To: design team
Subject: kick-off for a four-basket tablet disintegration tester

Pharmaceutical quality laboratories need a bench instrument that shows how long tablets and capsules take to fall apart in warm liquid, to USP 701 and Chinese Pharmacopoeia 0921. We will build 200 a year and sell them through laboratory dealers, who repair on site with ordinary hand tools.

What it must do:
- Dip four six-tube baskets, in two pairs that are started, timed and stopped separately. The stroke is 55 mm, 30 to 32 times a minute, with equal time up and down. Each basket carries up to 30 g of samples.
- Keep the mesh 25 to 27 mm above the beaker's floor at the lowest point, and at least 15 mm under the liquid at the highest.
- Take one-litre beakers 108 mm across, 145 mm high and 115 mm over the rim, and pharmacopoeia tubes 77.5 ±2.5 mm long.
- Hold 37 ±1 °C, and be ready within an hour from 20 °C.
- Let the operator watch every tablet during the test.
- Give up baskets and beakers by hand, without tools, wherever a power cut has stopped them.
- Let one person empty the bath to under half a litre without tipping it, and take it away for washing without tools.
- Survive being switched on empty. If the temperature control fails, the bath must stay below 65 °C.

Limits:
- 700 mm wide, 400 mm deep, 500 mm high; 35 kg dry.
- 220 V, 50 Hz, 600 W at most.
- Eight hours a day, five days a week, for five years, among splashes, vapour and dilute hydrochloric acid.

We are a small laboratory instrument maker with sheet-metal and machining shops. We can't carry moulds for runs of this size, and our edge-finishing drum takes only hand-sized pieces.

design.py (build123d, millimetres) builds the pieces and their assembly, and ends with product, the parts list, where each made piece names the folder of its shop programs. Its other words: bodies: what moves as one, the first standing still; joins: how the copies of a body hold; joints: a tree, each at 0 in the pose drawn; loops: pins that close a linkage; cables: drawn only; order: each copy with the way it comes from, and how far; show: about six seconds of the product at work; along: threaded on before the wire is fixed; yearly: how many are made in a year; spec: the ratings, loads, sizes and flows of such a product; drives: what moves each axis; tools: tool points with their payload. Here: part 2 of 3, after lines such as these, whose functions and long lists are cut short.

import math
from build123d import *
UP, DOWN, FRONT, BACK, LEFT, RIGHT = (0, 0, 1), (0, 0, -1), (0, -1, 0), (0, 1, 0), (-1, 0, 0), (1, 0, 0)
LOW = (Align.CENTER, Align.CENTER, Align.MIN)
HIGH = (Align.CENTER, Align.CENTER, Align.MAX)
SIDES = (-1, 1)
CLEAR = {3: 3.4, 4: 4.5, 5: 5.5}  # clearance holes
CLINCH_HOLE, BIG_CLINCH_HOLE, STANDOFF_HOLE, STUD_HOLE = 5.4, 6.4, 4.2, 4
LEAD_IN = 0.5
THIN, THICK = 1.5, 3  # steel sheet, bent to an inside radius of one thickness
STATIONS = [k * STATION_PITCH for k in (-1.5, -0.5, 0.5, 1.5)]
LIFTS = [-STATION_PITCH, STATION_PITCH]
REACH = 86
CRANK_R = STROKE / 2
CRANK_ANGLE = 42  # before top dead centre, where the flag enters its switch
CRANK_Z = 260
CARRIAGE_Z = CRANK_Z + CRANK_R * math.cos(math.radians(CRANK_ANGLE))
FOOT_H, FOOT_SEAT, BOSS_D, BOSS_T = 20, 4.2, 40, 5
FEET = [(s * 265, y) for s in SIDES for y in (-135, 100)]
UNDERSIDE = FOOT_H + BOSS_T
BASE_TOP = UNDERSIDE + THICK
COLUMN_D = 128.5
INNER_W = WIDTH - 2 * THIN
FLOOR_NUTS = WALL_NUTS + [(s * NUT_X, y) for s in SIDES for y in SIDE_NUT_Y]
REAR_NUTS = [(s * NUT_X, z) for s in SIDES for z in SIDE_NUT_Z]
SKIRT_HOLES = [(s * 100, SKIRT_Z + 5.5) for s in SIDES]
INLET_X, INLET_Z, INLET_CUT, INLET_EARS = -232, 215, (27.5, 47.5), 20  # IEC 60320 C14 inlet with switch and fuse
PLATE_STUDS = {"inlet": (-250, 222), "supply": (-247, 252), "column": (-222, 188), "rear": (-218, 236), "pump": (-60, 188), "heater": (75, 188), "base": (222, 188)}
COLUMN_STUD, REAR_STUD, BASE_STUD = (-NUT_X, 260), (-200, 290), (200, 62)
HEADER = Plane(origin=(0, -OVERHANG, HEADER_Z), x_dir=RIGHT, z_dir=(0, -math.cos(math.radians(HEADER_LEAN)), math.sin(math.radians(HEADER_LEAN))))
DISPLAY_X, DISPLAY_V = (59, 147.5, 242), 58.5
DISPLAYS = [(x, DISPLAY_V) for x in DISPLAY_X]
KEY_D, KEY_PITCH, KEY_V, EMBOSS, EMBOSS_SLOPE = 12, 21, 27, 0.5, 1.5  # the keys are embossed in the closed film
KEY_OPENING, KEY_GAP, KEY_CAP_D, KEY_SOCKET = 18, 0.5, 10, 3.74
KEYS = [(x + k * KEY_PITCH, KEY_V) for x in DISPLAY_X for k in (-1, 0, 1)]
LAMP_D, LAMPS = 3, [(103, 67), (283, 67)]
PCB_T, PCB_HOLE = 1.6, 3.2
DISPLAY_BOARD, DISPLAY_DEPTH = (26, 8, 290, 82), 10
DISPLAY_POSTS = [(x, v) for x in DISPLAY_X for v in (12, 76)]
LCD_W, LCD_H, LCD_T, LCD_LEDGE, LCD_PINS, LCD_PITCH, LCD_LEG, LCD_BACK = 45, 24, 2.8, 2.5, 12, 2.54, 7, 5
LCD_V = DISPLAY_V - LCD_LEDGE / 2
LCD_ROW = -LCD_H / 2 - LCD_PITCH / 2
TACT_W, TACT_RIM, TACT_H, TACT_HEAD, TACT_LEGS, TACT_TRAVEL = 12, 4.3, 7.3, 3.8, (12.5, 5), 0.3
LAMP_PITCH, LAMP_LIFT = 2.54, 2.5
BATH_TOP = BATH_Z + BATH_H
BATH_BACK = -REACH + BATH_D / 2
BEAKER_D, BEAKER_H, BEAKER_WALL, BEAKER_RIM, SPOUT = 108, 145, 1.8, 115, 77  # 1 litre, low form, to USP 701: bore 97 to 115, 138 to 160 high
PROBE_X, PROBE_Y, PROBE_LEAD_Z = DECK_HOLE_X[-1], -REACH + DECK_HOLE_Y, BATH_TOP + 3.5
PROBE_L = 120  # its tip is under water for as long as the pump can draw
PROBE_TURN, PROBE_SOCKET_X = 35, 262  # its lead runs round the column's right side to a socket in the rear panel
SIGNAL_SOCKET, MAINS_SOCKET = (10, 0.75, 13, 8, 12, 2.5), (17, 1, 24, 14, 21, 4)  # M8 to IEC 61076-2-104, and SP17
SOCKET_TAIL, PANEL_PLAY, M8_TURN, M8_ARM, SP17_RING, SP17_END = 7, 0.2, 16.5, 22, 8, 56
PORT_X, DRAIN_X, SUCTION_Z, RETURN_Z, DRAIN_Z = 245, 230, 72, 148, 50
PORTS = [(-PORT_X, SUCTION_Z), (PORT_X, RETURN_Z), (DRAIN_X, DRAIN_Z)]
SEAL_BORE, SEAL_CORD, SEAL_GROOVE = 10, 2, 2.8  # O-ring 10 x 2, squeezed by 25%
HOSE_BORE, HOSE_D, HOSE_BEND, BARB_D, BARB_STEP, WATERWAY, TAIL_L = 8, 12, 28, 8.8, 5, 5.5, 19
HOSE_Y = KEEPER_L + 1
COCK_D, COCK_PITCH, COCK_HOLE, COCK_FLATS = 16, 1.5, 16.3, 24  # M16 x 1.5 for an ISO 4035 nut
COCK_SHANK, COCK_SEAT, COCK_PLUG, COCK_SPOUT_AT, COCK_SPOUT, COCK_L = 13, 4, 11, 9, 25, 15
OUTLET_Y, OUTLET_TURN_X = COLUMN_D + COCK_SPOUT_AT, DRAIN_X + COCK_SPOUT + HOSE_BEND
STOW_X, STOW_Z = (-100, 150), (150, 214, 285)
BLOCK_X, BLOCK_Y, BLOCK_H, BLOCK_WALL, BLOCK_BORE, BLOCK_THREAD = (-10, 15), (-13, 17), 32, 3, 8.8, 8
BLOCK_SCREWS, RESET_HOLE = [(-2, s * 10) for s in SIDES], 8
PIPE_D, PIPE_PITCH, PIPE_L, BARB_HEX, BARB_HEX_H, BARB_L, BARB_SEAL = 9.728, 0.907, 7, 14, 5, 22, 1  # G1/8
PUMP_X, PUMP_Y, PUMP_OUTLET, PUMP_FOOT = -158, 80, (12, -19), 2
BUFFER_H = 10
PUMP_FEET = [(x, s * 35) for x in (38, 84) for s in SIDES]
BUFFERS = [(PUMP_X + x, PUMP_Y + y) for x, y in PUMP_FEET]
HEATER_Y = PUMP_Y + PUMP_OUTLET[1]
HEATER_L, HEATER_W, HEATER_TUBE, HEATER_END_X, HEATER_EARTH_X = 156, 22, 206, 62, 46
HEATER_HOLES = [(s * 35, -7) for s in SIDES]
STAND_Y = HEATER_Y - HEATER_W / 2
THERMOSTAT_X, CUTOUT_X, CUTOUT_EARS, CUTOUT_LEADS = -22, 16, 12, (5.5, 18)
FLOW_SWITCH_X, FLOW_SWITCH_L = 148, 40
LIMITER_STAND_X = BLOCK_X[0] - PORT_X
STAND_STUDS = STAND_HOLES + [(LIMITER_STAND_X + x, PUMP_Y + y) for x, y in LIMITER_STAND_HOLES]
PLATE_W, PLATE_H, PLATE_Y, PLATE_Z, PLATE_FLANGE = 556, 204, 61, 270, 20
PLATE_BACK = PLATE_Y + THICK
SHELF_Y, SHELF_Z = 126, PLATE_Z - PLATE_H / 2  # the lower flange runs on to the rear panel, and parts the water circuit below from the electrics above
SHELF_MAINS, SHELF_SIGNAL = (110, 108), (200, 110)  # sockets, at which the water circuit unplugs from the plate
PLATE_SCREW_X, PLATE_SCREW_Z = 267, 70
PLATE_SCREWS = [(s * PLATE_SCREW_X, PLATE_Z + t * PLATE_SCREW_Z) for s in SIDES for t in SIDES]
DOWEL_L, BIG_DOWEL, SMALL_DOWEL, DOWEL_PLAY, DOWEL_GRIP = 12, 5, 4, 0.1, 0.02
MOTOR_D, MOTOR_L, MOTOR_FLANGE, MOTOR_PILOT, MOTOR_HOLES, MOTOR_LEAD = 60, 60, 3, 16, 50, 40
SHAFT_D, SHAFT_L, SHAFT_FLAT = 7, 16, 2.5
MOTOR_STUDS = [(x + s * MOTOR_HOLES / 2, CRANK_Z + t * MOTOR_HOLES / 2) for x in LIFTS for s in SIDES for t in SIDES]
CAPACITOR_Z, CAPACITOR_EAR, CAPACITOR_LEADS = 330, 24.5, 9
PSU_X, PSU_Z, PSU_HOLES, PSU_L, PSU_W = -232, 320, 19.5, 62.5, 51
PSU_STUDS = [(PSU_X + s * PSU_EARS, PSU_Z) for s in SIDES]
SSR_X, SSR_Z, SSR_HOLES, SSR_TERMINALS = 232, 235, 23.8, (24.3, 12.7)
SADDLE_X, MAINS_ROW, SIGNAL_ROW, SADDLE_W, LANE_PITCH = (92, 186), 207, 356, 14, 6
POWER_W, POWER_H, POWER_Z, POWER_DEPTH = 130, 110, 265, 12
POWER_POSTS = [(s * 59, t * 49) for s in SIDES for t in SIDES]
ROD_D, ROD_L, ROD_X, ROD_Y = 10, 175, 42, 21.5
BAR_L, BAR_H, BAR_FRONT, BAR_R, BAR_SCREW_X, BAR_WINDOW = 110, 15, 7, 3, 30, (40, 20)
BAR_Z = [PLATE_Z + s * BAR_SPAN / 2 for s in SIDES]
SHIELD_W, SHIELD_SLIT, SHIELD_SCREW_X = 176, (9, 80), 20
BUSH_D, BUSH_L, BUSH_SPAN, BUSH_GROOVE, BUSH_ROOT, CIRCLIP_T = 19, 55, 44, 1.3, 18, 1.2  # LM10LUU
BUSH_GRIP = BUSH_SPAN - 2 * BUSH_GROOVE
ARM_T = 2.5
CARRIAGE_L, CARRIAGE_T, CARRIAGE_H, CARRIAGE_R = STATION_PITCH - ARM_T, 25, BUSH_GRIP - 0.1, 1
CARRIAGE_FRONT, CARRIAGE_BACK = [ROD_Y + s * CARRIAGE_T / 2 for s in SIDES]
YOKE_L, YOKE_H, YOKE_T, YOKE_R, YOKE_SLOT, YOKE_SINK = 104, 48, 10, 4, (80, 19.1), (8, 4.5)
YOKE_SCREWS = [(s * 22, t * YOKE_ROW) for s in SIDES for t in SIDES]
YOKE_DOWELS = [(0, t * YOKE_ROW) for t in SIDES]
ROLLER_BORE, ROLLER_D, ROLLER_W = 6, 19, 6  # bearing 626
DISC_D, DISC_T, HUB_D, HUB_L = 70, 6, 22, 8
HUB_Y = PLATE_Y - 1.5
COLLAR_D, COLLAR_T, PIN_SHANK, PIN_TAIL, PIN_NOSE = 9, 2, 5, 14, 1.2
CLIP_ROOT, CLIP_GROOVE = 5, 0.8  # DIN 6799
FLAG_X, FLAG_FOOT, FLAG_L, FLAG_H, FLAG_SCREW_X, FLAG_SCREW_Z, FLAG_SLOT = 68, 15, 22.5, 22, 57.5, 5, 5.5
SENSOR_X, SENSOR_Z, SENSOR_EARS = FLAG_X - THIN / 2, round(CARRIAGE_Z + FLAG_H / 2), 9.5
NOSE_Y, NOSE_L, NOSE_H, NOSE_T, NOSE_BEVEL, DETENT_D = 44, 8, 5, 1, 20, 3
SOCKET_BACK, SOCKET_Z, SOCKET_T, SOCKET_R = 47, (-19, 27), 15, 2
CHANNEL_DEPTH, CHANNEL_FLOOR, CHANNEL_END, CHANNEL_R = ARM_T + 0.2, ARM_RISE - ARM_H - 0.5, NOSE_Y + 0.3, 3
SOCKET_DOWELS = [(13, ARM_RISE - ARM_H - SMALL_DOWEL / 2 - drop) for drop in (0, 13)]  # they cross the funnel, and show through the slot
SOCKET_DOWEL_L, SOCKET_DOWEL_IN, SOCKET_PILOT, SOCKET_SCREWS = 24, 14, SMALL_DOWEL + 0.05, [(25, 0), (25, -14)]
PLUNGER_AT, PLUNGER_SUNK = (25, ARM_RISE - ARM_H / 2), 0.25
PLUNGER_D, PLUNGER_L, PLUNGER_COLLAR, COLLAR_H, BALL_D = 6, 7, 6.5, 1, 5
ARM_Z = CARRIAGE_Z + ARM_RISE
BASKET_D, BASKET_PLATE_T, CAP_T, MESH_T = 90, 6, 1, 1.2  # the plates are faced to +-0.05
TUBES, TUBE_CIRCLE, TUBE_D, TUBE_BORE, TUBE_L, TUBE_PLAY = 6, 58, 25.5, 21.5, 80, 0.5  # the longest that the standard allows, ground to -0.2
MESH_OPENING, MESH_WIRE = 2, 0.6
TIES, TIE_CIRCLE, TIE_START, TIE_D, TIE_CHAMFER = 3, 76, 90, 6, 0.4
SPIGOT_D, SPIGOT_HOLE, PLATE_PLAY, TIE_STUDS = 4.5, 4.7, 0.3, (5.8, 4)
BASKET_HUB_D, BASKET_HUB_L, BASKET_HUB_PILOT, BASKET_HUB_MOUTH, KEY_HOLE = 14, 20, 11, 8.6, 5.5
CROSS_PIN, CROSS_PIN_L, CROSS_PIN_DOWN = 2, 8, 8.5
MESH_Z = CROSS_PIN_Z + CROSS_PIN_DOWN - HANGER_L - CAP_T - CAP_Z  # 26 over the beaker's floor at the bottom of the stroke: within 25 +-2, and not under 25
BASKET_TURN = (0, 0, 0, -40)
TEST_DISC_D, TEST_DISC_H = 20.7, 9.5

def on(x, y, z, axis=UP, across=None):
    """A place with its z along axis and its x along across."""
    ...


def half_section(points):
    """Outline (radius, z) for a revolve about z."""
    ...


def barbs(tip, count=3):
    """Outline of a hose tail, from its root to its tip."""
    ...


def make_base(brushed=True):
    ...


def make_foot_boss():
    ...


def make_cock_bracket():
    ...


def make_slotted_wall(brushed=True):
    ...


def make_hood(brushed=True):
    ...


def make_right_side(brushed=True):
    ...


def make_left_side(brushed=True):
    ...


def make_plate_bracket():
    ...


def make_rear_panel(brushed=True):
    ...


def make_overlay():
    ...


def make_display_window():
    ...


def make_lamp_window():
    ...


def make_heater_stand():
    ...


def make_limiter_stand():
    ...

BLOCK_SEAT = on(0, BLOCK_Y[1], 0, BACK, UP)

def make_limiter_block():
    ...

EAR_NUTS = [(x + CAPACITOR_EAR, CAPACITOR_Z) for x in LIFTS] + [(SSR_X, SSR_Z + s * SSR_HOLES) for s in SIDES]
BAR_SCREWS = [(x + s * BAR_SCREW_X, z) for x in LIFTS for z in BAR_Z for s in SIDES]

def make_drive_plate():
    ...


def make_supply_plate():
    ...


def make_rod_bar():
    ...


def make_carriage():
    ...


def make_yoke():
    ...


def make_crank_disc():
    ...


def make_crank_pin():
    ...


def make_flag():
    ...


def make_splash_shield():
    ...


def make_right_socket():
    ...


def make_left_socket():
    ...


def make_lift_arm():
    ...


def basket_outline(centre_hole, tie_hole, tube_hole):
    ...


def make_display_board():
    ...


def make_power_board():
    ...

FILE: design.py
# ---------------------------------------------------------------- Bought glass and basket parts


def make_beaker():
    r, flare, spout_z = BEAKER_D / 2, BEAKER_H - 8, BEAKER_H - 10
    lip = Plane(origin=(0, -r, spout_z), x_dir=RIGHT, z_dir=(0, r - SPOUT, BEAKER_H - spout_z))
    with BuildPart() as beaker:
        for wall, mode in ((0, Mode.ADD), (BEAKER_WALL, Mode.SUBTRACT)):
            with BuildSketch(Plane.XZ) as outline:
                with BuildLine():
                    FilletPolyline((0, wall), (r - wall, wall), (r - wall, flare), radius=12 - wall)
                    TangentArc((r - wall, flare), (BEAKER_RIM / 2 - wall, BEAKER_H), tangent=(0, 1))
                    Polyline((BEAKER_RIM / 2 - wall, BEAKER_H), (0, BEAKER_H), (0, wall))
                make_face()
            revolve(axis=Axis.Z, mode=mode)
            with BuildSketch(lip.offset(-12)) as trough:
                Polygon((0, wall), (24, wall + 17), (-24, wall + 17), align=None)
                fillet(trough.vertices().sort_by(Axis.Y)[0], 5 - wall)
            extrude(amount=45, mode=mode)
        split(bisect_by=Plane.XY.offset(BEAKER_H), keep=Keep.BOTTOM)
    return beaker.part


def make_glass_tube():
    with BuildPart() as tube:
        Cylinder(TUBE_D / 2, TUBE_L, align=LOW)
        Hole(TUBE_BORE / 2)
    return tube.part


def make_mesh():
    pitch = MESH_OPENING + MESH_WIRE
    cells = [(i * pitch, j * pitch) for i in range(-4, 5) for j in range(-4, 5) if math.hypot(i, j) * pitch < TUBE_BORE / 2 - 1]
    outline, opening = basket_outline(KEY_HOLE, SPIGOT_HOLE, 0).face(), Wire.make_rect(MESH_OPENING, MESH_OPENING)
    openings = [opening.moved(tube * Location(cell)) for tube in PolarLocations(TUBE_CIRCLE / 2, TUBES, rotate=False) for cell in cells]
    with BuildPart() as mesh:  # the weave is open only under the tubes
        extrude(Face(outline.outer_wire(), [*outline.inner_wires(), *openings]), amount=MESH_T, dir=UP, clean=False)
    return mesh.part


def make_test_disc():
    r = TEST_DISC_D / 2
    with BuildPart() as disc:
        Cylinder(r, TEST_DISC_H, align=LOW)
        with Locations((0, 0), *PolarLocations(6, 4, 45)):
            Hole(1)
        for turn in range(0, 360, 90):
            for z, width, depth in ((0, 1.6, 1.6), (TEST_DISC_H, 9.5, 2.55)):
                with BuildSketch(Plane.XY.offset(z).rotated((0, 0, turn))):
                    Polygon((r - depth, 0), (r + 0.2, -width * 0.6), (r + 0.2, width * 0.6), align=None)
            loft(ruled=True, mode=Mode.SUBTRACT)
    return disc.part


# ---------------------------------------------------------------- Bought drive parts


def make_motor_case():
    with BuildPart() as case:
        with BuildSketch():
            RectangleRounded(MOTOR_D, MOTOR_D, 4)
            with GridLocations(MOTOR_HOLES, MOTOR_HOLES, 2, 2):
                Circle(CLEAR[4] / 2, mode=Mode.SUBTRACT)
        extrude(amount=-MOTOR_FLANGE)
        revolve(half_section([(0, THICK), (MOTOR_PILOT / 2 - LEAD_IN, THICK), (MOTOR_PILOT / 2, THICK - LEAD_IN), (MOTOR_PILOT / 2, -1), (MOTOR_D / 2 - 0.5, -1), (MOTOR_D / 2 - 0.5, -24),
                              (MOTOR_D / 2, -24), (MOTOR_D / 2, 4 - MOTOR_L), (MOTOR_D / 2 - 2, 2 - MOTOR_L), (8, 2 - MOTOR_L), (7, -MOTOR_L), (0, -MOTOR_L)]), Axis.Z)
        with Locations((0, MOTOR_D / 2, -MOTOR_LEAD)):
            Box(16, 8, 10)  # lead outlet
        with Locations((0, 0, -8)):
            Cylinder(10, 4.2, mode=Mode.SUBTRACT)  # room of the last gear
        with Locations((0, 0, THICK)):
            Hole(SHAFT_D / 2 + 0.02, THICK + 16.2)
    return case.part


def make_motor_shaft():
    with BuildPart() as shaft:
        with Locations((0, 0, -16)):
            Cylinder(SHAFT_D / 2 - 0.01, SHAFT_L + 16, align=LOW)
        chamfer(shaft.edges().sort_by(Axis.Z)[-1], LEAD_IN)
        with Locations((0, 0, -8)):
            Cylinder(9.5, 4)
        with Locations((-SHAFT_FLAT - 1, 0, SHAFT_L)):
            Box(2, SHAFT_D, SHAFT_L - 5, align=HIGH, mode=Mode.SUBTRACT)
    return shaft.part


def make_guide_rod():
    with BuildPart() as rod:
        Cylinder(ROD_D / 2, ROD_L)
        chamfer(rod.edges().filter_by(GeomType.CIRCLE), LEAD_IN)
    return rod.part


def make_ball_bush():
    with BuildPart() as bush:
        Cylinder(BUSH_D / 2, BUSH_L)
        chamfer(bush.edges().filter_by(GeomType.CIRCLE), 0.4)
        with Locations(*[(0, 0, s * (BUSH_SPAN - BUSH_GROOVE) / 2) for s in SIDES]):
            Cylinder(BUSH_D, BUSH_GROOVE, mode=Mode.SUBTRACT)
            Cylinder(BUSH_ROOT / 2, BUSH_GROOVE)
        Hole(ROD_D / 2 + 0.02)
    return bush.part


def make_circlip():
    with BuildPart() as clip:
        with BuildSketch():
            with Locations((-0.4, 0)):
                Circle(11.1)
            with Locations((11, 2.7), (11, -2.7)):
                Circle(2)
                Circle(1, mode=Mode.SUBTRACT)
            Circle(BUSH_ROOT / 2, mode=Mode.SUBTRACT)
            with Locations((11, 0)):
                Rectangle(6, 1.6, mode=Mode.SUBTRACT)
        extrude(amount=CIRCLIP_T)
    return clip.part


def e_clip(root, outside, t):
    jaw, mouth = 0.41 * root, 0.64 * root
    with BuildPart() as clip:
        with BuildSketch():
            Circle(outside / 2)
            Circle(root / 2, mode=Mode.SUBTRACT)
            Polygon((0, -jaw), (0.4 * root, -jaw), (1.2 * root, -mouth), (1.2 * root, mouth), (0.4 * root, jaw), (0, jaw), align=None, mode=Mode.SUBTRACT)
        extrude(amount=t)
    return clip.part


def make_roller_inner():
    with BuildPart() as ring:
        Cylinder(5.1, ROLLER_W, align=LOW)
        Hole(ROLLER_BORE / 2)
    return ring.part


def make_roller_outer():
    r = ROLLER_D / 2
    with BuildPart() as ring:
        revolve(half_section([(5.2, 0.4), (8, 0.4), (8, 0), (r - 0.3, 0), (r, 0.3), (r, ROLLER_W - 0.3), (r - 0.3, ROLLER_W), (8, ROLLER_W), (8, ROLLER_W - 0.4), (5.2, ROLLER_W - 0.4)]), Axis.Z)
    return ring.part


def make_optical_switch():
    with BuildPart() as switch:
        with BuildSketch():
            SlotOverall(25, 6.3)
            with GridLocations(2 * SENSOR_EARS, 0, 2, 1):
                Circle(3.2 / 2, mode=Mode.SUBTRACT)
        extrude(amount=3)
        with GridLocations(8, 0, 2, 1):
            Box(4.6, 6.2, 11, align=LOW)
        Cylinder(2, THICK + 3, align=HIGH)  # sleeve of the lead
    return switch.part


def make_plunger_body():
    with BuildPart() as body:
        Cylinder(PLUNGER_D / 2, PLUNGER_L, align=HIGH)
        chamfer(body.edges().sort_by(Axis.Z)[0], LEAD_IN)
        Cylinder(PLUNGER_COLLAR / 2, COLLAR_H, align=HIGH)
        Hole(BALL_D / 2 + 0.02, PLUNGER_L - 1)  # room of ball and spring
    return body.part


def make_plunger_ball():
    with BuildPart() as ball:
        Sphere(BALL_D / 2)
    return ball.part


# ---------------------------------------------------------------- Bought water parts


def hose_tail(length):
    with BuildPart() as tail:
        revolve(half_section([(0, 0), (HOSE_BORE / 2, 0), *barbs(length), (0, length)]), Axis.Z)
    return tail.part


def make_hose_barb():
    with BuildPart() as barb:
        with BuildSketch():
            RegularPolygon(BARB_HEX / 2, 6, major_radius=False)
        extrude(amount=BARB_HEX_H)
        Cylinder(PIPE_D / 2, PIPE_L, align=HIGH)
        chamfer(barb.edges().sort_by(Axis.Z)[0], LEAD_IN)
        with Locations((0, 0, BARB_HEX_H)):
            add(hose_tail(BARB_L))
        Hole(6 / 2)
    return barb.part


def make_port_seal():
    with BuildPart() as ring:
        Torus((SEAL_BORE + SEAL_CORD) / 2, SEAL_CORD / 2)
    return ring.part


def make_cock_body():
    with BuildPart() as body:
        with BuildSketch():
            RegularPolygon(COCK_FLATS / 2, 6, major_radius=False)
        extrude(amount=3)
        Cylinder(COCK_PLUG / 2 + 3, COCK_L, align=LOW)
        Cylinder(COCK_D / 2, COCK_SHANK, align=HIGH)
        with Locations(on(0, 0, -COCK_SHANK, DOWN)):
            add(hose_tail(TAIL_L))
        with Locations(on(0, 0, COCK_SPOUT_AT, RIGHT)):
            add(hose_tail(COCK_SPOUT))
            Cylinder(WATERWAY / 2, COCK_SPOUT, align=LOW, mode=Mode.SUBTRACT)
        with Locations((0, 0, COCK_L)):
            CounterBoreHole(WATERWAY / 2, COCK_PLUG / 2, COCK_L - COCK_SEAT)
    return body.part


def make_cock_plug():
    with BuildPart() as plug:
        with Locations((0, 0, COCK_SEAT)):
            Cylinder(COCK_PLUG / 2 - 0.01, COCK_L - COCK_SEAT, align=LOW)
            Cylinder(WATERWAY / 2 + 0.1, COCK_SPOUT_AT - COCK_SEAT + 3, align=LOW, mode=Mode.SUBTRACT)
        with Locations(on(0, 0, COCK_SPOUT_AT, FRONT)):
            Cylinder(WATERWAY / 2, COCK_PLUG, align=LOW, mode=Mode.SUBTRACT)
        with Locations((0, 0, COCK_L)):
            Cylinder(COCK_PLUG / 2 + 2, 1.5, align=LOW)
        with BuildSketch(Plane.XY.offset(COCK_L + 1.5)):
            SlotOverall(24, 4, rotation=90)  # the wing
        extrude(amount=5)
    return plug.part


FLOW_LEADS = [(x, 16, 0) for x in (-3, 3)]


def make_flow_switch():
    with BuildPart() as switch:
        with Locations(on(0, 0, 0, RIGHT)):
            Cylinder(9, FLOW_SWITCH_L)
        with Locations((0, 10, 0)):
            Box(26, 12, 8)  # the potted reed contact
        with Locations(*[on(s * FLOW_SWITCH_L / 2, 0, 0, (s, 0, 0)) for s in SIDES]):
            add(hose_tail(TAIL_L))
        with Locations(on(0, 0, 0, RIGHT)):
            Hole(WATERWAY / 2)
    return switch.part


def make_pump_head():
    with BuildPart() as head:
        with Locations(on(0, 0, 0, RIGHT)):
            Cylinder(30, 24, align=LOW)
        fillet(head.edges().filter_by(GeomType.CIRCLE).sort_by(Axis.X)[0], 3)
        with Locations((*PUMP_OUTLET, 0)):
            Cylinder(7, 30, align=LOW)
        with Locations(on(0, 0, 0, LEFT), (*PUMP_OUTLET, 28)):
            add(hose_tail(20))
            Cylinder(WATERWAY / 2, 44, mode=Mode.SUBTRACT)
        with Locations(on(4, 0, 0, RIGHT)):
            Cylinder(24, 16, align=LOW, mode=Mode.SUBTRACT)  # volute
    return head.part


def make_pump_motor():
    floor = BASE_TOP + BUFFER_H - SUCTION_Z
    with BuildPart() as motor:
        with Locations(on(24, 0, 0, RIGHT)):
            Cylinder(28, 74, align=LOW)
        fillet(motor.edges().filter_by(GeomType.CIRCLE).sort_by(Axis.X)[-1], 5)
        with Locations((61, 0, floor)):
            Box(62, 84, PUMP_FOOT, align=LOW)
            Box(50, 30, 12, align=LOW)
        with Locations((70, 0, 24)):
            Box(24, 24, 12, align=LOW)  # terminal box
        with Locations(*[(x, y, floor) for x, y in PUMP_FEET]):
            Hole(CLEAR[4] / 2, PUMP_FOOT)
    return motor.part


def make_flow_heater():
    with BuildPart() as heater:
        Box(HEATER_L, HEATER_W, 24)
        fillet(heater.edges().filter_by(Axis.X), 2)
        with Locations(*[on(s * HEATER_L / 2, 0, 0, (s, 0, 0)) for s in SIDES]):
            add(hose_tail((HEATER_TUBE - HEATER_L) / 2))
        with Locations(on(0, 0, 0, RIGHT)):
            Hole(WATERWAY / 2)
        with Locations(*[on(s * HEATER_END_X, HEATER_W / 2, 0, BACK) for s in SIDES]):
            Cone(5, 3, 14, align=LOW)  # the element's ends, moulded over where their leads begin
        with Locations(on(HEATER_EARTH_X, HEATER_W / 2, 0, BACK)):
            Box(6.3, 0.8, 14, align=LOW)
        with Locations(*[on(x, -HEATER_W / 2, z, FRONT) for x, z in HEATER_HOLES]):
            Hole(4 / 2, 9)
        with Locations(*[on(x + s * CUTOUT_EARS, HEATER_W / 2, 0, BACK) for x in (THERMOSTAT_X, CUTOUT_X) for s in SIDES]):
            Hole(3 / 2, 6.5)
    return heater.part


def make_thermostat():
    with BuildPart() as thermostat:
        with BuildSketch():
            SlotOverall(32, 8)
            Circle(10)
            with GridLocations(2 * CUTOUT_EARS, 0, 2, 1):
                Circle(CLEAR[3] / 2, mode=Mode.SUBTRACT)
        extrude(amount=0.7)
        Cylinder(8, 14, align=LOW)  # potted body
        with GridLocations(0, 2 * CUTOUT_LEADS[0], 1, 2):
            Cylinder(1.6, CUTOUT_LEADS[1], align=LOW)  # sleeves of the leads
    return thermostat.part


def make_cut_out():
    with BuildPart() as cutout:
        add(make_thermostat())
        Cylinder(2.5, CUTOUT_LEADS[1] + 2, align=LOW)  # reset button in its rubber cap
    return cutout.part


def hose(*corners):
    with BuildPart() as tube:
        with BuildLine() as path:
            FilletPolyline(*corners, radius=HOSE_BEND)
        with BuildSketch(Plane(origin=corners[0], z_dir=Vector(corners[1]) - Vector(corners[0]))):
            Circle(HOSE_D / 2)
            Circle(HOSE_BORE / 2, mode=Mode.SUBTRACT)
        sweep(path=path.line)
    return tube.part


OUTLET_X = PUMP_X + PUMP_OUTLET[0]


BARB_ROOT = BARB_SEAL + BARB_HEX_H + 1
SUCTION_HOSE_END, LIMITER_HOSE_X = PUMP_Y + BLOCK_Y[0] - BARB_ROOT, BLOCK_X[1] + BARB_ROOT - PORT_X


def make_suction_hose():
    return sleeve(HOSE_BORE, HOSE_D, SUCTION_HOSE_END - HOSE_Y)


def make_limiter_hose():
    return sleeve(HOSE_BORE, HOSE_D, PUMP_X - 2 - LIMITER_HOSE_X)


def make_pump_hose():
    return hose((OUTLET_X, HEATER_Y, SUCTION_Z + 31), (OUTLET_X, HEATER_Y, RETURN_Z), (-HEATER_L / 2 - 6, HEATER_Y, RETURN_Z))


SWITCH_END = FLOW_SWITCH_L / 2 + 1
DRAIN_HOSE_END = COLUMN_D - COCK_SHANK - 1


def make_heater_hose():
    return sleeve(HOSE_BORE, HOSE_D, FLOW_SWITCH_X - SWITCH_END - HEATER_L / 2 - 6)


def make_return_hose():
    return hose((FLOW_SWITCH_X + SWITCH_END, HEATER_Y, RETURN_Z), (PORT_X, HEATER_Y, RETURN_Z), (PORT_X, HOSE_Y, RETURN_Z))


def make_drain_hose():
    return sleeve(HOSE_BORE, HOSE_D, DRAIN_HOSE_END - HOSE_Y)


def make_outlet_hose():
    (left, right), (low, high, end) = STOW_X, STOW_Z
    corners = [(DRAIN_X + COCK_PLUG / 2 + 3.5, DRAIN_Z), (OUTLET_TURN_X, DRAIN_Z), (OUTLET_TURN_X, low), (left, low), (left, high), (right, high), (right, end)]
    return hose(*[(x, OUTLET_Y, z) for x, z in corners])


def make_hose_holder():
    axis = OUTLET_Y - COLUMN_D - THIN
    with BuildPart() as holder:
        Box(20, 20, 1.5, align=LOW)
        with BuildSketch(Plane.YZ):
            with Locations((0, axis)):
                Circle(HOSE_D / 2 + 1.2)
                Circle(HOSE_D / 2 - 0.1, mode=Mode.SUBTRACT)
            with Locations((0, axis + HOSE_D / 2)):
                Rectangle(9, HOSE_D / 2, mode=Mode.SUBTRACT)  # the mouth
        extrude(amount=5, both=True)
    return holder.part


def make_hose_clip():
    with BuildPart() as clip:
        with BuildSketch():
            Circle(HOSE_D / 2 + 0.6)
            with Locations((8, 2.5), (8, -2.5)):
                Rectangle(6, 0.8)
            Circle(HOSE_D / 2 - 0.2, mode=Mode.SUBTRACT)
        extrude(amount=3.5, both=True)
    return clip.part


def make_buffer_plate():
    with BuildPart() as plate:
        Cylinder(4.7, 1, align=LOW)
        Cylinder(4 / 2, 10, align=HIGH)
    return plate.part


def make_buffer_rubber():
    with BuildPart() as rubber:
        Cylinder(5, BUFFER_H - 2)
    return rubber.part


def make_probe():
    with BuildPart() as probe:
        Cylinder(3, PROBE_L, align=HIGH)
        fillet(probe.edges().sort_by(Axis.Z)[0], 2)
        Cylinder(5.5, 7, align=LOW)
        with Locations(on(0, 0, PROBE_LEAD_Z - BATH_TOP, RIGHT)):
            Cylinder(2.5, 10, align=LOW)
    return probe.part


# ---------------------------------------------------------------- Bought electric parts


def make_inlet():
    with BuildPart() as inlet:
        with BuildSketch():
            RectangleRounded(31, 51.5, 2)
            SlotOverall(50, 10)
        extrude(amount=3)
        with BuildSketch():
            RectangleRounded(INLET_CUT[0] - 0.4, INLET_CUT[1] - 0.4, 2.3)
        extrude(amount=-24)
        with BuildSketch(Plane.XY.offset(3)):
            with Locations((0, -13.5)):
                Polygon((-12.3, -8.3), (12.3, -8.3), (12.3, 3.3), (7.3, 8.3), (-7.3, 8.3), (-12.3, 3.3), align=None)
        extrude(amount=-16.5, mode=Mode.SUBTRACT)
        with Locations((-7, -15.5, -14), (7, -15.5, -14), (0, -11.5, -14)):
            Box(2, 4, 15.5, align=LOW)
        with Locations((-7, -15.5, -24), (7, -15.5, -24), (0, -11.5, -24), *[(x, y, -24) for x in (-4, 4) for y in (10.5, 17.5)]):
            Box(0.8, 4.8, 16)
        with Locations((0, 14, 3)):
            Box(19.2, 13, 18, mode=Mode.SUBTRACT)  # the rocker's well
        with Locations(*[(s * INLET_EARS, 0, 3) for s in SIDES]):
            CounterSinkHole(CLEAR[3] / 2, 3.36, counter_sink_angle=90)
        with BuildSketch(Plane.XY.offset(3)):
            with Locations((0, 0.3)):
                Rectangle(24, 8)
                Rectangle(23, 7, mode=Mode.SUBTRACT)  # fuse drawer
        extrude(amount=-1.5, mode=Mode.SUBTRACT)
    return inlet.part


def make_rocker():
    with BuildPart() as rocker:
        with BuildSketch(Plane.XZ):
            Polygon((-8.8, 3.2), (0, 1.8), (8.8, 3.2), (8.2, -3), (-8.2, -3), align=None)
        extrude(amount=6.3, both=True)
    return rocker.part


def panel_socket(d, flange, nose, bore):
    """Fitted from behind its panel, whose back lies on z = 0; the contacts and the keyway are left out."""
    with BuildPart() as socket:
        Cylinder(d / 2, nose, align=LOW)
        chamfer(socket.edges().sort_by(Axis.Z)[-1], 0.3)
        Cylinder(flange / 2, 2, align=HIGH)
        Cylinder(d / 2, SOCKET_TAIL, align=HIGH)
        with Locations((0, 0, nose)):
            Hole(bore / 2, nose - 1)
    return socket.part


def make_signal_socket():
    d, _, flange, nose, _, _ = SIGNAL_SOCKET
    return panel_socket(d, flange, nose, 8)


def make_mains_socket():
    d, _, flange, nose, _, _ = MAINS_SOCKET
    return panel_socket(d, flange, nose, 13)


def make_signal_plug():
    nose = SIGNAL_SOCKET[3]
    with BuildPart() as plug:
        with Locations((0, 0, nose)):
            Cylinder(8 / 2, nose - 1.5, align=HIGH)
            Cylinder(10 / 2, 3.5, align=LOW)  # the knurled ring
            Cylinder(8 / 2, M8_TURN - nose, align=LOW)
        with Locations(on(-5, 0, M8_TURN, RIGHT)):
            Cylinder(9 / 2, M8_ARM - 1, align=LOW)
            Cylinder(6 / 2, M8_ARM + 5, align=LOW)  # the lead's sleeve
    return plug.part


def make_mains_plug():
    d, nose = MAINS_SOCKET[0], MAINS_SOCKET[3]
    with BuildPart() as plug:
        revolve(half_section([(0, 2), (6.4, 2), (6.4, nose), (d / 2, nose), (d / 2, SP17_RING), (12, SP17_RING), (12, 22), (9.5, 22), (9.5, 42), (10.5, 42),
                              (10.5, SP17_END - 3), (8, SP17_END), (0, SP17_END)]), Axis.Z)
    return plug.part


PSU_TERMINALS = [(24.25, -18.7 + 7.62 * k, 17.5) for k in range(5)]  # L, N, earth, 0 V, +5 V


def make_power_supply():
    with BuildPart() as supply:
        with Locations((-7, 0, 0)):
            Box(PSU_L - 14, PSU_W, 28, align=LOW)
        Box(PSU_L, PSU_W, 1.5, align=LOW)
        with Locations(*[(x - 1, y, 0) for x, y, _ in PSU_TERMINALS]):
            Box(12, 7.62, 15, align=LOW)
            with GridLocations(0, 7.62, 1, 2):
                Box(12, 1.5, 23, align=LOW)
        with Locations(*PSU_TERMINALS):
            Cylinder(2.6, 3, align=HIGH)
        with Locations((-7, 0, 28)):
            with GridLocations(8, 8, 4, 4):
                Hole(2.5, 1)
        with GridLocations(2 * PSU_HOLES, 0, 2, 1):
            Hole(3 / 2, 2.5)
    return supply.part


def make_relay_base():
    with BuildPart() as base:
        with BuildSketch():
            RectangleRounded(60, 45, 2)
            with GridLocations(2 * SSR_HOLES, 0, 2, 1):
                Circle(CLEAR[4] / 2, mode=Mode.SUBTRACT)
        extrude(amount=3)
    return base.part

def make_relay_body():
    with BuildPart() as body:
        with BuildSketch(Plane.XY.offset(3)):
            RectangleRounded(59, 44, 2)
            with GridLocations(2 * SSR_HOLES + 10, 0, 2, 1):
                SlotCenterToCenter(10, 10, mode=Mode.SUBTRACT)
        extrude(amount=20)
        with Locations((0, 0, 14)):
            with GridLocations(2 * SSR_TERMINALS[0] + 5, 2 * SSR_TERMINALS[1], 2, 2):
                Box(17, 11, 10, align=LOW, mode=Mode.SUBTRACT)
            with GridLocations(2 * SSR_TERMINALS[0], 2 * SSR_TERMINALS[1], 2, 2):
                Cylinder(4, 3.5, align=LOW)
    return body.part


def make_capacitor():
    with BuildPart() as case:
        Box(37, 23, 13, align=LOW)
        fillet(case.edges().filter_by(Axis.Y), 1)
        with BuildSketch():
            with Locations((23, 0)):
                RectangleRounded(13, 12, 4)
            with Locations((CAPACITOR_EAR, 0)):
                Circle(4.3 / 2, mode=Mode.SUBTRACT)
        extrude(amount=2.5)
        with Locations(*[on(s * CAPACITOR_LEADS, 11.5, 6.5, BACK) for s in SIDES]):
            Cylinder(0.9, 3, align=LOW)
    return case.part


def make_lcd():
    with BuildPart() as lcd:
        Box(LCD_W, LCD_H, 1.3, align=LOW)
        with Locations((0, LCD_LEDGE / 2, 0)):
            Box(LCD_W, LCD_H - LCD_LEDGE, LCD_T, align=LOW)
        with GridLocations(LCD_PITCH, 0, LCD_PINS, 1):
            with Locations((0, LCD_ROW + 1.2, 1.2)):
                Box(0.6, 2.7, 0.4, align=LOW)
            with Locations((0, LCD_ROW, -LCD_LEG)):
                Box(0.6, 0.3, LCD_LEG + 1.5, align=LOW)
    return lcd.part


def make_key_switch():
    with BuildPart() as body:
        Box(TACT_W, TACT_W, 3.5, align=LOW)
        with Locations((0, 0, 3.5)):
            Hole(3.5, 1.3)
        with GridLocations(*TACT_LEGS, 2, 2):
            with Locations((0, 0, 1.3)):
                Box(0.7, 0.9, 4.8, align=HIGH)
    return body.part


def make_key_button():
    with BuildPart() as button:
        with Locations((0, 0, TACT_RIM)):
            Cylinder(3.4, 1.6, align=HIGH)
            Box(TACT_HEAD, TACT_HEAD, TACT_H - TACT_RIM, align=LOW)
    return button.part


def make_key_cap():
    with BuildPart() as cap:
        Cylinder(KEY_CAP_D / 2, DISPLAY_DEPTH - TACT_RIM + EMBOSS - KEY_GAP, align=LOW)
        fillet(cap.edges().sort_by(Axis.Z)[-1], 1)
        Box(KEY_SOCKET, KEY_SOCKET, TACT_H - TACT_RIM, align=LOW, mode=Mode.SUBTRACT)
    return cap.part


def make_lamp():
    with BuildPart() as lamp:
        with Locations((0, 0, LAMP_LIFT)):
            Cylinder(LAMP_D / 2, 5.2, align=LOW)
        fillet(lamp.edges().sort_by(Axis.Z)[-1], 1.3)
        with Locations((0, 0, LAMP_LIFT)):
            Cylinder(1.9, 1, align=LOW)
            with GridLocations(LAMP_PITCH, 0, 2, 1):
                Box(0.5, 0.5, LAMP_LIFT + PCB_T + 1, align=HIGH)
    return lamp.part


LUG_END, LUG_T, TOOTHED_T = (13, 0, 1.7), 0.8, 0.5


def make_earth_lug():
    with BuildPart() as lug:
        with BuildSketch():
            Circle(4)
            with Locations((4, 0)):
                Rectangle(8, 2.8)
            Circle(4.3 / 2, mode=Mode.SUBTRACT)
        extrude(amount=LUG_T)
        with Locations(on(*LUG_END, RIGHT)):
            Cylinder(1.65, 6.5, align=HIGH)
    return lug.part


def make_toothed_washer():
    with BuildPart() as washer:
        with BuildSketch():
            Circle(8 / 2)
            Circle(4.3 / 2, mode=Mode.SUBTRACT)
            with PolarLocations(8 / 2, 8):
                Rectangle(1.8, 1, mode=Mode.SUBTRACT)
        extrude(amount=TOOTHED_T)
    return washer.part


def make_wire_saddle():
    with BuildPart() as saddle:
        Box(20, 20, 2, align=LOW)
        with BuildSketch(Plane.YZ):
            with Locations((0, 2 + SADDLE_W / 2)):
                RectangleRounded(SADDLE_W + 3, SADDLE_W + 3, 2.5)
                RectangleRounded(SADDLE_W, SADDLE_W, 1, mode=Mode.SUBTRACT)
            with Locations((0, 2 + SADDLE_W)):
                Rectangle(0.8, 4, mode=Mode.SUBTRACT)  # the gate
        extrude(amount=3, both=True)
    return saddle.part


# ---------------------------------------------------------------- Standard fasteners


def screw(d, length, head_d, head_h, crown, key):
    """A screw with a hexagon socket of size key, or a cross recess if that is 0."""
    with BuildPart() as part:
        Cylinder(head_d / 2, head_h, align=LOW)
        fillet(part.edges().sort_by(Axis.Z)[-1], crown)
        Cylinder(d / 2, length, align=HIGH)
        chamfer(part.edges().sort_by(Axis.Z)[0], 0.12 * d)
        with BuildSketch(Plane.XY.offset(head_h)):
            if key:
                RegularPolygon(key / 2, 6, major_radius=False)
            else:
                Rectangle(d, 0.22 * d)
                Rectangle(0.22 * d, d)
        extrude(amount=-0.55 * head_h, mode=Mode.SUBTRACT)
    return part.part


def cap_screw(d, length):
    return screw(d, length, {4: 7, 5: 8.5}[d], d, 0.1 * d, d - 1)


def button_screw(length):
    return screw(4, length, 7.6, 2.2, 1.9, 2.5)


def pan_screw(d, length):
    return screw(d, length, {3: 5.6, 6: 12}[d], {3: 2.4, 6: 4.6}[d], 0.4 * d, 0)


def make_sunk_screw():
    with BuildPart() as part:
        revolve(half_section([(0, 0), (0, -10), (1.2, -10), (1.5, -9.7), (1.5, -1.85), (3.35, 0)]), Axis.Z)
        with BuildSketch():
            RegularPolygon(1, 6, major_radius=False)
        extrude(amount=-1.2, mode=Mode.SUBTRACT)
    return part.part


def set_screw(d, length):
    with BuildPart() as part:
        Cylinder(d / 2, length, align=HIGH)
        chamfer(part.edges().sort_by(Axis.Z)[0], 0.5)
        with BuildSketch():
            RegularPolygon(d / 4, 6, major_radius=False)
        extrude(amount=-2.3, mode=Mode.SUBTRACT)
    return part.part


def nut(d, flats, height, collar=0):
    with BuildPart() as part:
        with BuildSketch():
            RegularPolygon(flats / 2, 6, major_radius=False)
        extrude(amount=height)
        if collar:
            Cylinder(flats / 2 - 0.25, height + collar, align=LOW)
        Hole(d / 2)
    return part.part


def make_dome_nut():
    with BuildPart() as part:
        Cylinder(2.6, 6, align=LOW)
        fillet(part.edges().sort_by(Axis.Z)[-1], 2.4)
        with BuildSketch():
            RegularPolygon(5.5 / 2, 6, major_radius=False)
        extrude(amount=2.4)
        Hole(3 / 2, 3.6)
    return part.part


def sleeve(bore, outside, length):
    with BuildPart() as part:
        Cylinder(outside / 2, length, align=LOW)
        Hole(bore / 2)
    return part.part


def dowel(d, length):
    with BuildPart() as part:
        Cylinder(d / 2, length, align=LOW)
        chamfer(part.edges().filter_by(GeomType.CIRCLE), 0.1 * d)
    return part.part


def make_spring_pin():
    with BuildPart() as pin:
        Cylinder(CROSS_PIN / 2, CROSS_PIN_L, align=LOW)
        chamfer(pin.edges().filter_by(GeomType.CIRCLE), 0.2)
        Hole(CROSS_PIN / 2 - 0.4)
        with Locations((0, CROSS_PIN / 2, 0)):
            Box(0.24, CROSS_PIN, CROSS_PIN_L, align=LOW, mode=Mode.SUBTRACT)
    return pin.part


def clinch_nut(d, shank, outside):
    with BuildPart() as part:
        Cylinder(outside / 2, 2, align=LOW)
        Cylinder(shank / 2, 0.9, align=HIGH)
        Hole(d / 2)
    return part.part


def make_stud():
    with BuildPart() as part:
        Cylinder(STUD_HOLE / 2, 12, align=LOW)
        chamfer(part.edges().sort_by(Axis.Z)[-1], 0.45)
    return part.part


def make_foot():
    with BuildPart() as foot:
        Cone(32 / 2, 38 / 2, FOOT_H, align=HIGH)
        fillet(foot.edges().sort_by(Axis.Z)[0], 2.3)
        with Locations(on(0, 0, -FOOT_H, DOWN)):
            CounterBoreHole(6.4 / 2, 13 / 2, FOOT_H - FOOT_SEAT)
        with Locations((0, 0, -FOOT_SEAT)):
            Cylinder(14.6 / 2, 1, align=LOW, mode=Mode.SUBTRACT)
    return foot.part


# ---------------------------------------------------------------- Places


def crank(x, z=0.0, radius=0.0):
    """On the crank of the lift at x: z from the hub's rear face toward the front, radius toward the pin."""
    toward_pin = (math.sin(math.radians(CRANK_ANGLE)), 0, math.cos(math.radians(CRANK_ANGLE)))
    return on(x, HUB_Y, CRANK_Z, FRONT, toward_pin) * Pos(radius, 0, z)


def pin(x, z=0.0):
    return crank(x, HUB_L + DISC_T + z, CRANK_R)


def baskets(z, places=(Location(),)):
    """The same places in each of the four baskets, z above the underside of the mesh."""
    return [Pos(x, -REACH, MESH_Z + z) * Rot(0, 0, turn) * place for x, turn in zip(STATIONS, BASKET_TURN) for place in places]


def panel(places, depth):
    return [HEADER.location * Pos(x, v, -depth) for x, v in places]


def sockets(out, places):
    """The same places at each of the four arms, out from the carriage's end, and pointing that way."""
    return [on(x + s * (CARRIAGE_L / 2 + out), y, CARRIAGE_Z + z, (s, 0, 0)) for x in LIFTS for s in SIDES for y, z in places]


FLIP = Rot(180, 0, 0)
TUBE_PLACES = list(PolarLocations(TUBE_CIRCLE / 2, TUBES))
TIE_PLACES = list(PolarLocations(TIE_CIRCLE / 2, TIES, TIE_START))
RODS = [x + s * ROD_X for x in LIFTS for s in SIDES]
MOTORS = [on(x, PLATE_BACK, CRANK_Z, FRONT) for x in LIFTS]
CAPACITORS = [on(x, PLATE_BACK, CAPACITOR_Z, BACK) for x in LIFTS]
SENSORS = [on(x + SENSOR_X, PLATE_Y, SENSOR_Z, FRONT) for x in LIFTS]
POWER = on(0, PLATE_Y + POWER_DEPTH, POWER_Z, BACK, LEFT)
PSU = on(PSU_X, PLATE_BACK + THICK, PSU_Z, BACK, DOWN)
SSR = on(SSR_X, PLATE_BACK, SSR_Z, BACK, UP)
INLET = on(INLET_X, COLUMN_D + THIN, INLET_Z, BACK, LEFT)
PUMP = Pos(PUMP_X, PUMP_Y, SUCTION_Z)
HEATER = Pos(0, HEATER_Y, RETURN_Z)
THERMOSTAT, CUTOUT = [on(x, HEATER_Y + HEATER_W / 2, RETURN_Z, BACK) for x in (THERMOSTAT_X, CUTOUT_X)]
FLOW_SWITCH = Pos(FLOW_SWITCH_X, HEATER_Y, RETURN_Z)
FITTINGS = [on(x, BATH_BACK, z, FRONT, mouth) for (x, z), mouth in zip(PORTS, (RIGHT, LEFT, DOWN))]
BUSHES = [on(x, 0, z, BACK, DOWN) for x, z in PORTS]
BLOCK = Pos(-PORT_X, PUMP_Y, SUCTION_Z)
LIMITER = BLOCK * BLOCK_SEAT
COCK = on(DRAIN_X, COLUMN_D, DRAIN_Z, BACK, RIGHT)
HOLDERS = [on(x, COLUMN_D + THIN, z, BACK, along) for x, z, along in ((200, STOW_Z[0], RIGHT), (-40, STOW_Z[0], RIGHT), (-40, STOW_Z[1], RIGHT), (STOW_X[1], STOW_Z[2] - 20, UP))]
PROBE = Pos(PROBE_X, PROBE_Y, BATH_TOP) * Rot(0, 0, PROBE_TURN)
PROBE_SOCKET = on(PROBE_SOCKET_X, COLUMN_D, PROBE_LEAD_Z, BACK)
SWITCH_SOCKET, BATH_SOCKET = [on(x, y, SHELF_Z + THICK, DOWN, LEFT) for x, y in (SHELF_SIGNAL, SHELF_MAINS)]
BALL_OUT = ARM_T + math.sqrt(BALL_D**2 - DETENT_D**2) / 2  # seated in the arm, the ball is pressed in by 0.65 of its stroke of 1.6, and by 1.15 on its way there
# Each earth stud: the piece that it is pressed into, that piece's thickness, and its place, with x along its lug
LUG_WAYS = {"inlet": LEFT, "supply": UP, "column": LEFT, "rear": UP, "pump": RIGHT, "heater": RIGHT, "base": RIGHT}
EARTH_STUDS = {**{f"to {to}": ("Drive plate-1", THICK, on(x, PLATE_Y, z, BACK, LUG_WAYS[to])) for to, (x, z) in PLATE_STUDS.items()},
               "column": ("Left side-1", THIN, on(COLUMN_STUD[0], COLUMN_D, COLUMN_STUD[1], FRONT, DOWN)),
               "rear": ("Rear panel-1", THIN, on(REAR_STUD[0], COLUMN_D + THIN, REAR_STUD[1], FRONT, UP)),
               "base": ("Cock bracket-1", THICK, on(BASE_STUD[0], COLUMN_D, BASE_STUD[1], FRONT, UP))}
LUGS = {stud: place * Pos(0, 0, t + TOOTHED_T) for stud, (_, t, place) in EARTH_STUDS.items()}
# Each hose clip: its hose, the tail under it, and its place
CLIPS = [("Suction hose-1", "Port bush-1", on(-PORT_X, HOSE_Y + 10, SUCTION_Z, BACK)), ("Limiter hose-1", "Pump head-1", on(PUMP_X - 10, PUMP_Y, SUCTION_Z, RIGHT, UP)),
         ("Pump hose-1", "Pump head-1", on(OUTLET_X, HEATER_Y, SUCTION_Z + 40, UP, BACK)), ("Pump hose-1", "Flow heater-1", on(9 - HEATER_TUBE / 2, HEATER_Y, RETURN_Z, RIGHT)),
         ("Heater hose-1", "Flow heater-1", on(HEATER_TUBE / 2 - 9, HEATER_Y, RETURN_Z, RIGHT)), ("Heater hose-1", "Flow switch-1", FLOW_SWITCH * on(-SWITCH_END - 10, 0, 0, RIGHT)),
         ("Return hose-1", "Flow switch-1", FLOW_SWITCH * on(SWITCH_END + 10, 0, 0, RIGHT)), ("Return hose-1", "Port bush-2", on(PORT_X, HOSE_Y + 10, RETURN_Z, BACK, DOWN)),
         ("Drain hose-1", "Port bush-3", on(DRAIN_X, HOSE_Y + 10, DRAIN_Z, BACK, UP)), ("Drain hose-1", "Drain cock-1", on(DRAIN_X, DRAIN_HOSE_END - 10, DRAIN_Z, BACK, UP)),
         ("Suction hose-1", "Hose barb-1", on(-PORT_X, SUCTION_HOSE_END - 12, SUCTION_Z, BACK, UP)), ("Limiter hose-1", "Hose barb-2", on(LIMITER_HOSE_X + 12, PUMP_Y, SUCTION_Z, RIGHT, UP)),
         ("Outlet hose-1", "Drain cock-1", on(DRAIN_X + COCK_SPOUT - 6.5, OUTLET_Y, DRAIN_Z, RIGHT, UP))]


def many(piece, places):
    return [place * piece for place in places]


if __name__ == "__main__":
    m3x5, m3x6, m3x8, m4x6, m4x8 = pan_screw(3, 5), pan_screw(3, 6), pan_screw(3, 8), button_screw(6), button_screw(8)
    m4_lock_nut, m5_lock_nut, m4_stud = nut(4, 7, 3.2, 1.8), nut(5, 8, 4.7, 1.5), make_stud()
    big_dowel, m4_set_screw = dowel(BIG_DOWEL, DOWEL_L), set_screw(4, 8)
    buffer_plate, m4_clinch = make_buffer_plate(), clinch_nut(4, CLINCH_HOLE, 7.9)
    rear_y, carriage_back = COLUMN_D + THIN, [on(x, CARRIAGE_BACK, CARRIAGE_Z, BACK) for x in LIFTS]
    assembly = Compound(children=[
        Location() * make_base(),  # Base-1
        *many(make_foot_boss(), [Pos(x, y, FOOT_H) for x, y in FEET]),  # Foot boss
        *many(make_foot(), [Pos(x, y, FOOT_H) for x, y in FEET]),  # Foot
        *many(sleeve(6.4, 14.6, 1), [Pos(x, y, FOOT_H - FOOT_SEAT) for x, y in FEET]),  # Foot washer
        *many(pan_screw(6, 12), [on(x, y, FOOT_H - FOOT_SEAT, DOWN) for x, y in FEET]),  # Foot screw
        Pos(DRAIN_X, COLUMN_D, BASE_TOP) * make_cock_bracket(),  # Cock bracket-1
        Location() * make_slotted_wall(),  # Slotted wall-1
        Location() * make_hood(),  # Hood-1
        Location() * make_left_side(),  # Left side-1
        Location() * make_right_side(),  # Right side-1
        *many(make_plate_bracket(), [on(s * INNER_W / 2, PLATE_Y, PLATE_Z, (0, 0, s), (s, 0, 0)) for s in SIDES]),  # Plate bracket
        *many(big_dowel, [on(s * PLATE_SCREW_X, PLATE_Y - 6, PLATE_Z, BACK) for s in SIDES]),  # Plate dowel
        *many(clinch_nut(5, BIG_CLINCH_HOLE, 8.7), [on(x, PLATE_Y - THICK, z, FRONT) for x, z in PLATE_SCREWS]),  # Plate nut
        *many(m4_clinch, [Pos(x, y, BASE_TOP + THIN) for x, y in FLOOR_NUTS]),  # Floor nut
        *many(m4_clinch, [on(x, COLUMN_D - THIN, z, FRONT) for x, z in REAR_NUTS]),  # Rear nut
        *many(m4x8, [on(x, y, UNDERSIDE, DOWN) for x, y in FLOOR_NUTS]),  # Column screw
        on(0, rear_y, 0, FRONT) * make_rear_panel(),  # Rear panel-1
        *many(m4x6, [on(x, rear_y, z, BACK) for x, z in REAR_NUTS]),  # Rear screw
        *many(m3x5, [on(x, rear_y, z, BACK) for x, z in SKIRT_HOLES]),  # Skirt screw
        INLET * make_inlet(),  # Mains inlet-1
        INLET * Pos(0, 14, 2) * Rot(0, -9, 0) * make_rocker(),  # Mains rocker-1
        *many(make_sunk_screw(), [INLET * Pos(s * INLET_EARS, 0, 3) for s in SIDES]),  # Inlet screw
        *many(nut(3, 5.5, 2.4, 1.6), [INLET * Pos(s * INLET_EARS, 0, -THIN) * FLIP for s in SIDES]),  # Inlet nut
        *many(m4_stud, [place for _, _, place in EARTH_STUDS.values()]),  # Earth stud
        *many(make_toothed_washer(), [lug * Pos(0, 0, -TOOTHED_T) for lug in LUGS.values()]),  # Earth washer
        *many(make_earth_lug(), LUGS.values()),  # Earth lug
        *many(m4_lock_nut, [lug * Pos(0, 0, LUG_T) for lug in LUGS.values()]),  # Earth nut
        HEADER.location * make_overlay(),  # Overlay-1
        *many(make_display_window(), panel(DISPLAYS, THIN)),  # Display window
        *many(make_lamp_window(), panel(LAMPS, THIN)),  # Lamp window
        *many(sleeve(3, STANDOFF_HOLE, DISPLAY_DEPTH), [place * FLIP for place in panel(DISPLAY_POSTS, 0)]),  # Display standoff
        *many(make_display_board(), panel([(0, 0)], DISPLAY_DEPTH + PCB_T)),  # Display board
        *many(m3x6, [place * FLIP for place in panel(DISPLAY_POSTS, DISPLAY_DEPTH + PCB_T)]),  # Display screw
        *many(make_lcd(), panel([(x, LCD_V) for x in DISPLAY_X], LCD_BACK)),  # LCD
        *many(make_key_switch(), panel(KEYS, DISPLAY_DEPTH)),  # Key switch
        *many(make_key_button(), panel(KEYS, DISPLAY_DEPTH)),  # Key button
        *many(make_key_cap(), panel(KEYS, DISPLAY_DEPTH - TACT_RIM)),  # Key cap
        *many(make_lamp(), panel(LAMPS, DISPLAY_DEPTH)),  # Indicator LED
        Location() * make_drive_plate(),  # Drive plate-1
        *many(cap_screw(5, 10), [on(x, PLATE_BACK, z, BACK) for x, z in PLATE_SCREWS]),  # Plate screw
        *many(make_motor_case(), MOTORS),  # Gear motor
        *many(make_motor_shaft(), [crank(x, HUB_Y - PLATE_BACK) for x in LIFTS]),  # Motor shaft
        *many(m4_stud, [on(x, PLATE_Y, z, BACK) for x, z in MOTOR_STUDS]),  # Motor stud
        *many(m4_lock_nut, [on(x, PLATE_BACK + MOTOR_FLANGE, z, BACK) for x, z in MOTOR_STUDS]),  # Motor nut
        *many(m4_clinch, [on(x, PLATE_Y, z, FRONT) for x, z in EAR_NUTS]),  # Ear nut
        *many(make_capacitor(), CAPACITORS),  # Run capacitor
        *many(m4x8, [place * Pos(CAPACITOR_EAR, 0, 2.5) for place in CAPACITORS]),  # Capacitor screw
        *many(make_crank_disc(), [crank(x) for x in LIFTS]),  # Crank disc
        *many(m4_set_screw, [crank(x, HUB_L / 2) * on(-SHAFT_FLAT - 8, 0, 0, LEFT) for x in LIFTS]),  # Crank set screw
        *many(make_crank_pin(), [pin(x) for x in LIFTS]),  # Crank pin
        *many(sleeve(5.3, 10, 1), [pin(x, -DISC_T) * FLIP for x in LIFTS]),  # Pin washer
        *many(m5_lock_nut, [pin(x, -DISC_T - 1) * FLIP for x in LIFTS]),  # Pin nut
        *many(make_roller_inner(), [pin(x, COLLAR_T) for x in LIFTS]),  # Roller inner ring
        *many(make_roller_outer(), [pin(x, COLLAR_T) for x in LIFTS]),  # Roller outer ring
        *many(e_clip(CLIP_ROOT, 11, 0.7), [pin(x, COLLAR_T + ROLLER_W + 0.05) for x in LIFTS]),  # Roller clip
        *many(make_rod_bar(), [Pos(x, ROD_Y, z) * Rot(0, turn, 0) for x in LIFTS for z, turn in zip(BAR_Z, (0, 180))]),  # Rod bar
        *many(big_dowel, [on(x, PLATE_BACK, z, FRONT) for x in LIFTS for z in BAR_Z]),  # Bar dowel
        *many(cap_screw(5, 12), [on(x, PLATE_BACK, z, BACK) for x, z in BAR_SCREWS]),  # Bar screw
        *many(make_guide_rod(), [Pos(x, ROD_Y, PLATE_Z) for x in RODS]),  # Guide rod
        *many(m4_set_screw, [on(x, ROD_Y - ROD_D / 2 - 8, z, FRONT) for x in RODS for z in BAR_Z]),  # Rod set screw
        *many(make_carriage(), [Pos(x, ROD_Y, CARRIAGE_Z) for x in LIFTS]),  # Carriage
        *many(make_ball_bush(), [Pos(x, ROD_Y, CARRIAGE_Z) for x in RODS]),  # Ball bush
        *many(make_circlip(), [on(x, ROD_Y, CARRIAGE_Z + s * BUSH_GRIP / 2, (0, 0, s)) for x in RODS for s in SIDES]),  # Bush circlip
        *many(make_yoke(), carriage_back),  # Yoke
        *many(dowel(SMALL_DOWEL, DOWEL_L), [place * Pos(x, y, -DOWEL_L / 2) for place in carriage_back for x, y in YOKE_DOWELS]),  # Yoke dowel
        *many(cap_screw(4, 16), [place * Pos(x, y, YOKE_T - YOKE_SINK[1]) for place in carriage_back for x, y in YOKE_SCREWS]),  # Yoke screw
        *many(make_flag(), [Pos(x + FLAG_X, CARRIAGE_BACK, CARRIAGE_Z) for x in LIFTS]),  # Flag
        *many(m3x8, [place * Pos(FLAG_SCREW_X, s * FLAG_SCREW_Z, THIN) for place in carriage_back for s in SIDES]),  # Flag screw
        *many(make_optical_switch(), SENSORS),  # Optical switch
        *many(m3x6, [place * Pos(s * SENSOR_EARS, 0, 3) for place in SENSORS for s in SIDES]),  # Switch screw
        *many(make_splash_shield(), [on(x, BAR_FRONT, PLATE_Z, FRONT) for x in LIFTS]),  # Splash shield
        *many(m3x8, [on(x + s * SHIELD_SCREW_X, BAR_FRONT - THIN, z, FRONT) for x in LIFTS for z in BAR_Z for s in SIDES]),  # Shield screw
        *many(make_left_socket(), [Pos(x - CARRIAGE_L / 2, 0, CARRIAGE_Z) for x in LIFTS]),  # Left socket
        *many(make_right_socket(), [Pos(x + CARRIAGE_L / 2, 0, CARRIAGE_Z) for x in LIFTS]),  # Right socket
        *many(dowel(SMALL_DOWEL, SOCKET_DOWEL_L), sockets(-SOCKET_DOWEL_IN, SOCKET_DOWELS)),  # Socket dowel
        *many(cap_screw(4, 25), sockets(SOCKET_T, SOCKET_SCREWS)),  # Socket screw
        *many(make_plunger_body(), [place * FLIP for place in sockets(CHANNEL_DEPTH + PLUNGER_SUNK, [PLUNGER_AT])]),  # Plunger body
        *many(make_plunger_ball(), sockets(BALL_OUT, [PLUNGER_AT])),  # Plunger ball
        *many(make_lift_arm(), [on(x - ARM_T / 2, 0, ARM_Z, RIGHT) for x in STATIONS]),  # Lift arm
        *many(sleeve(3, STANDOFF_HOLE, POWER_DEPTH), [on(u, PLATE_Y, POWER_Z + v, BACK) for u, v in POWER_POSTS]),  # Power standoff
        POWER * make_power_board(),  # Power board-1
        *many(m3x6, [POWER * Pos(u, v, PCB_T) for u, v in POWER_POSTS]),  # Board screw
        PSU * make_power_supply(),  # Power supply-1
        PSU * Pos(0, 0, -THICK) * make_supply_plate(),  # Supply plate-1
        *many(m4_stud, [on(x, PLATE_Y, z, BACK) for x, z in PSU_STUDS]),  # Supply stud
        *many(m4_lock_nut, [on(x, PLATE_BACK + THICK, z, BACK) for x, z in PSU_STUDS]),  # Supply nut
        *many(m3x5, [PSU * Pos(s * PSU_HOLES, 0, -THICK) * FLIP for s in SIDES]),  # Supply screw
        SSR * make_relay_base(),  # Heater relay base-1
        SSR * make_relay_body(),  # Heater relay-1
        *many(m4x8, [SSR * Pos(s * SSR_HOLES, 0, 3) for s in SIDES]),  # Relay screw
        *many(make_wire_saddle(), [on(s * x, PLATE_BACK, z, BACK) for z in (MAINS_ROW, SIGNAL_ROW) for s in SIDES for x in SADDLE_X]),  # Wire saddle
        BATH_SOCKET * make_mains_socket(),  # Mains socket-1
        BATH_SOCKET * Pos(0, 0, THICK) * nut(MAINS_SOCKET[0], *MAINS_SOCKET[4:]),  # Mains socket nut-1
        BATH_SOCKET * make_mains_plug(),  # Mains plug-1
        *many(make_signal_socket(), [SWITCH_SOCKET, PROBE_SOCKET]),  # Signal socket
        *many(nut(SIGNAL_SOCKET[0], *SIGNAL_SOCKET[4:]), [SWITCH_SOCKET * Pos(0, 0, THICK), PROBE_SOCKET * Pos(0, 0, THIN)]),  # Signal socket nut
        *many(make_signal_plug(), [SWITCH_SOCKET, PROBE_SOCKET]),  # Signal plug
        PROBE * make_probe(),  # Temperature probe-1
        *many(buffer_plate, [Pos(x, y, BASE_TOP) for x, y in BUFFERS]),  # Buffer lower plate
        *many(make_buffer_rubber(), [Pos(x, y, BASE_TOP + BUFFER_H / 2) for x, y in BUFFERS]),  # Buffer rubber
        *many(buffer_plate, [on(x, y, BASE_TOP + BUFFER_H, DOWN) for x, y in BUFFERS]),  # Buffer upper plate
        *many(m4_lock_nut, [on(x, y, UNDERSIDE, DOWN) for x, y in BUFFERS]),  # Buffer nut
        PUMP * make_pump_head(),  # Pump head-1
        PUMP * make_pump_motor(),  # Pump motor-1
        *many(m4_lock_nut, [Pos(x, y, BASE_TOP + BUFFER_H + PUMP_FOOT) for x, y in BUFFERS]),  # Pump nut
        Pos(0, STAND_Y, BASE_TOP) * make_heater_stand(),  # Heater stand-1
        *many(m4_stud, [Pos(x, y, UNDERSIDE) for x, y in STAND_STUDS]),  # Stand stud
        *many(m4_lock_nut, [Pos(x, y, BASE_TOP + THICK) for x, y in STAND_STUDS]),  # Stand nut
        HEATER * make_flow_heater(),  # Flow heater-1
        *many(button_screw(10), [on(x, STAND_Y - THICK, RETURN_Z + z, FRONT) for x, z in HEATER_HOLES]),  # Heater screw
        CUTOUT * make_cut_out(),  # Thermal cut-out-1
        THERMOSTAT * make_thermostat(),  # Thermostat-1
        *many(m3x6, [place * Pos(s * CUTOUT_EARS, 0, 0.7) for place in (CUTOUT, THERMOSTAT, LIMITER) for s in SIDES]),  # Cut-out screw
        Pos(LIMITER_STAND_X, PUMP_Y, BASE_TOP) * make_limiter_stand(),  # Limiter stand-1
        BLOCK * make_limiter_block(),  # Limiter block-1
        *many(button_screw(10), [BLOCK * on(BLOCK_X[0] - THICK, y, z, LEFT) for y, z in BLOCK_SCREWS]),  # Block screw
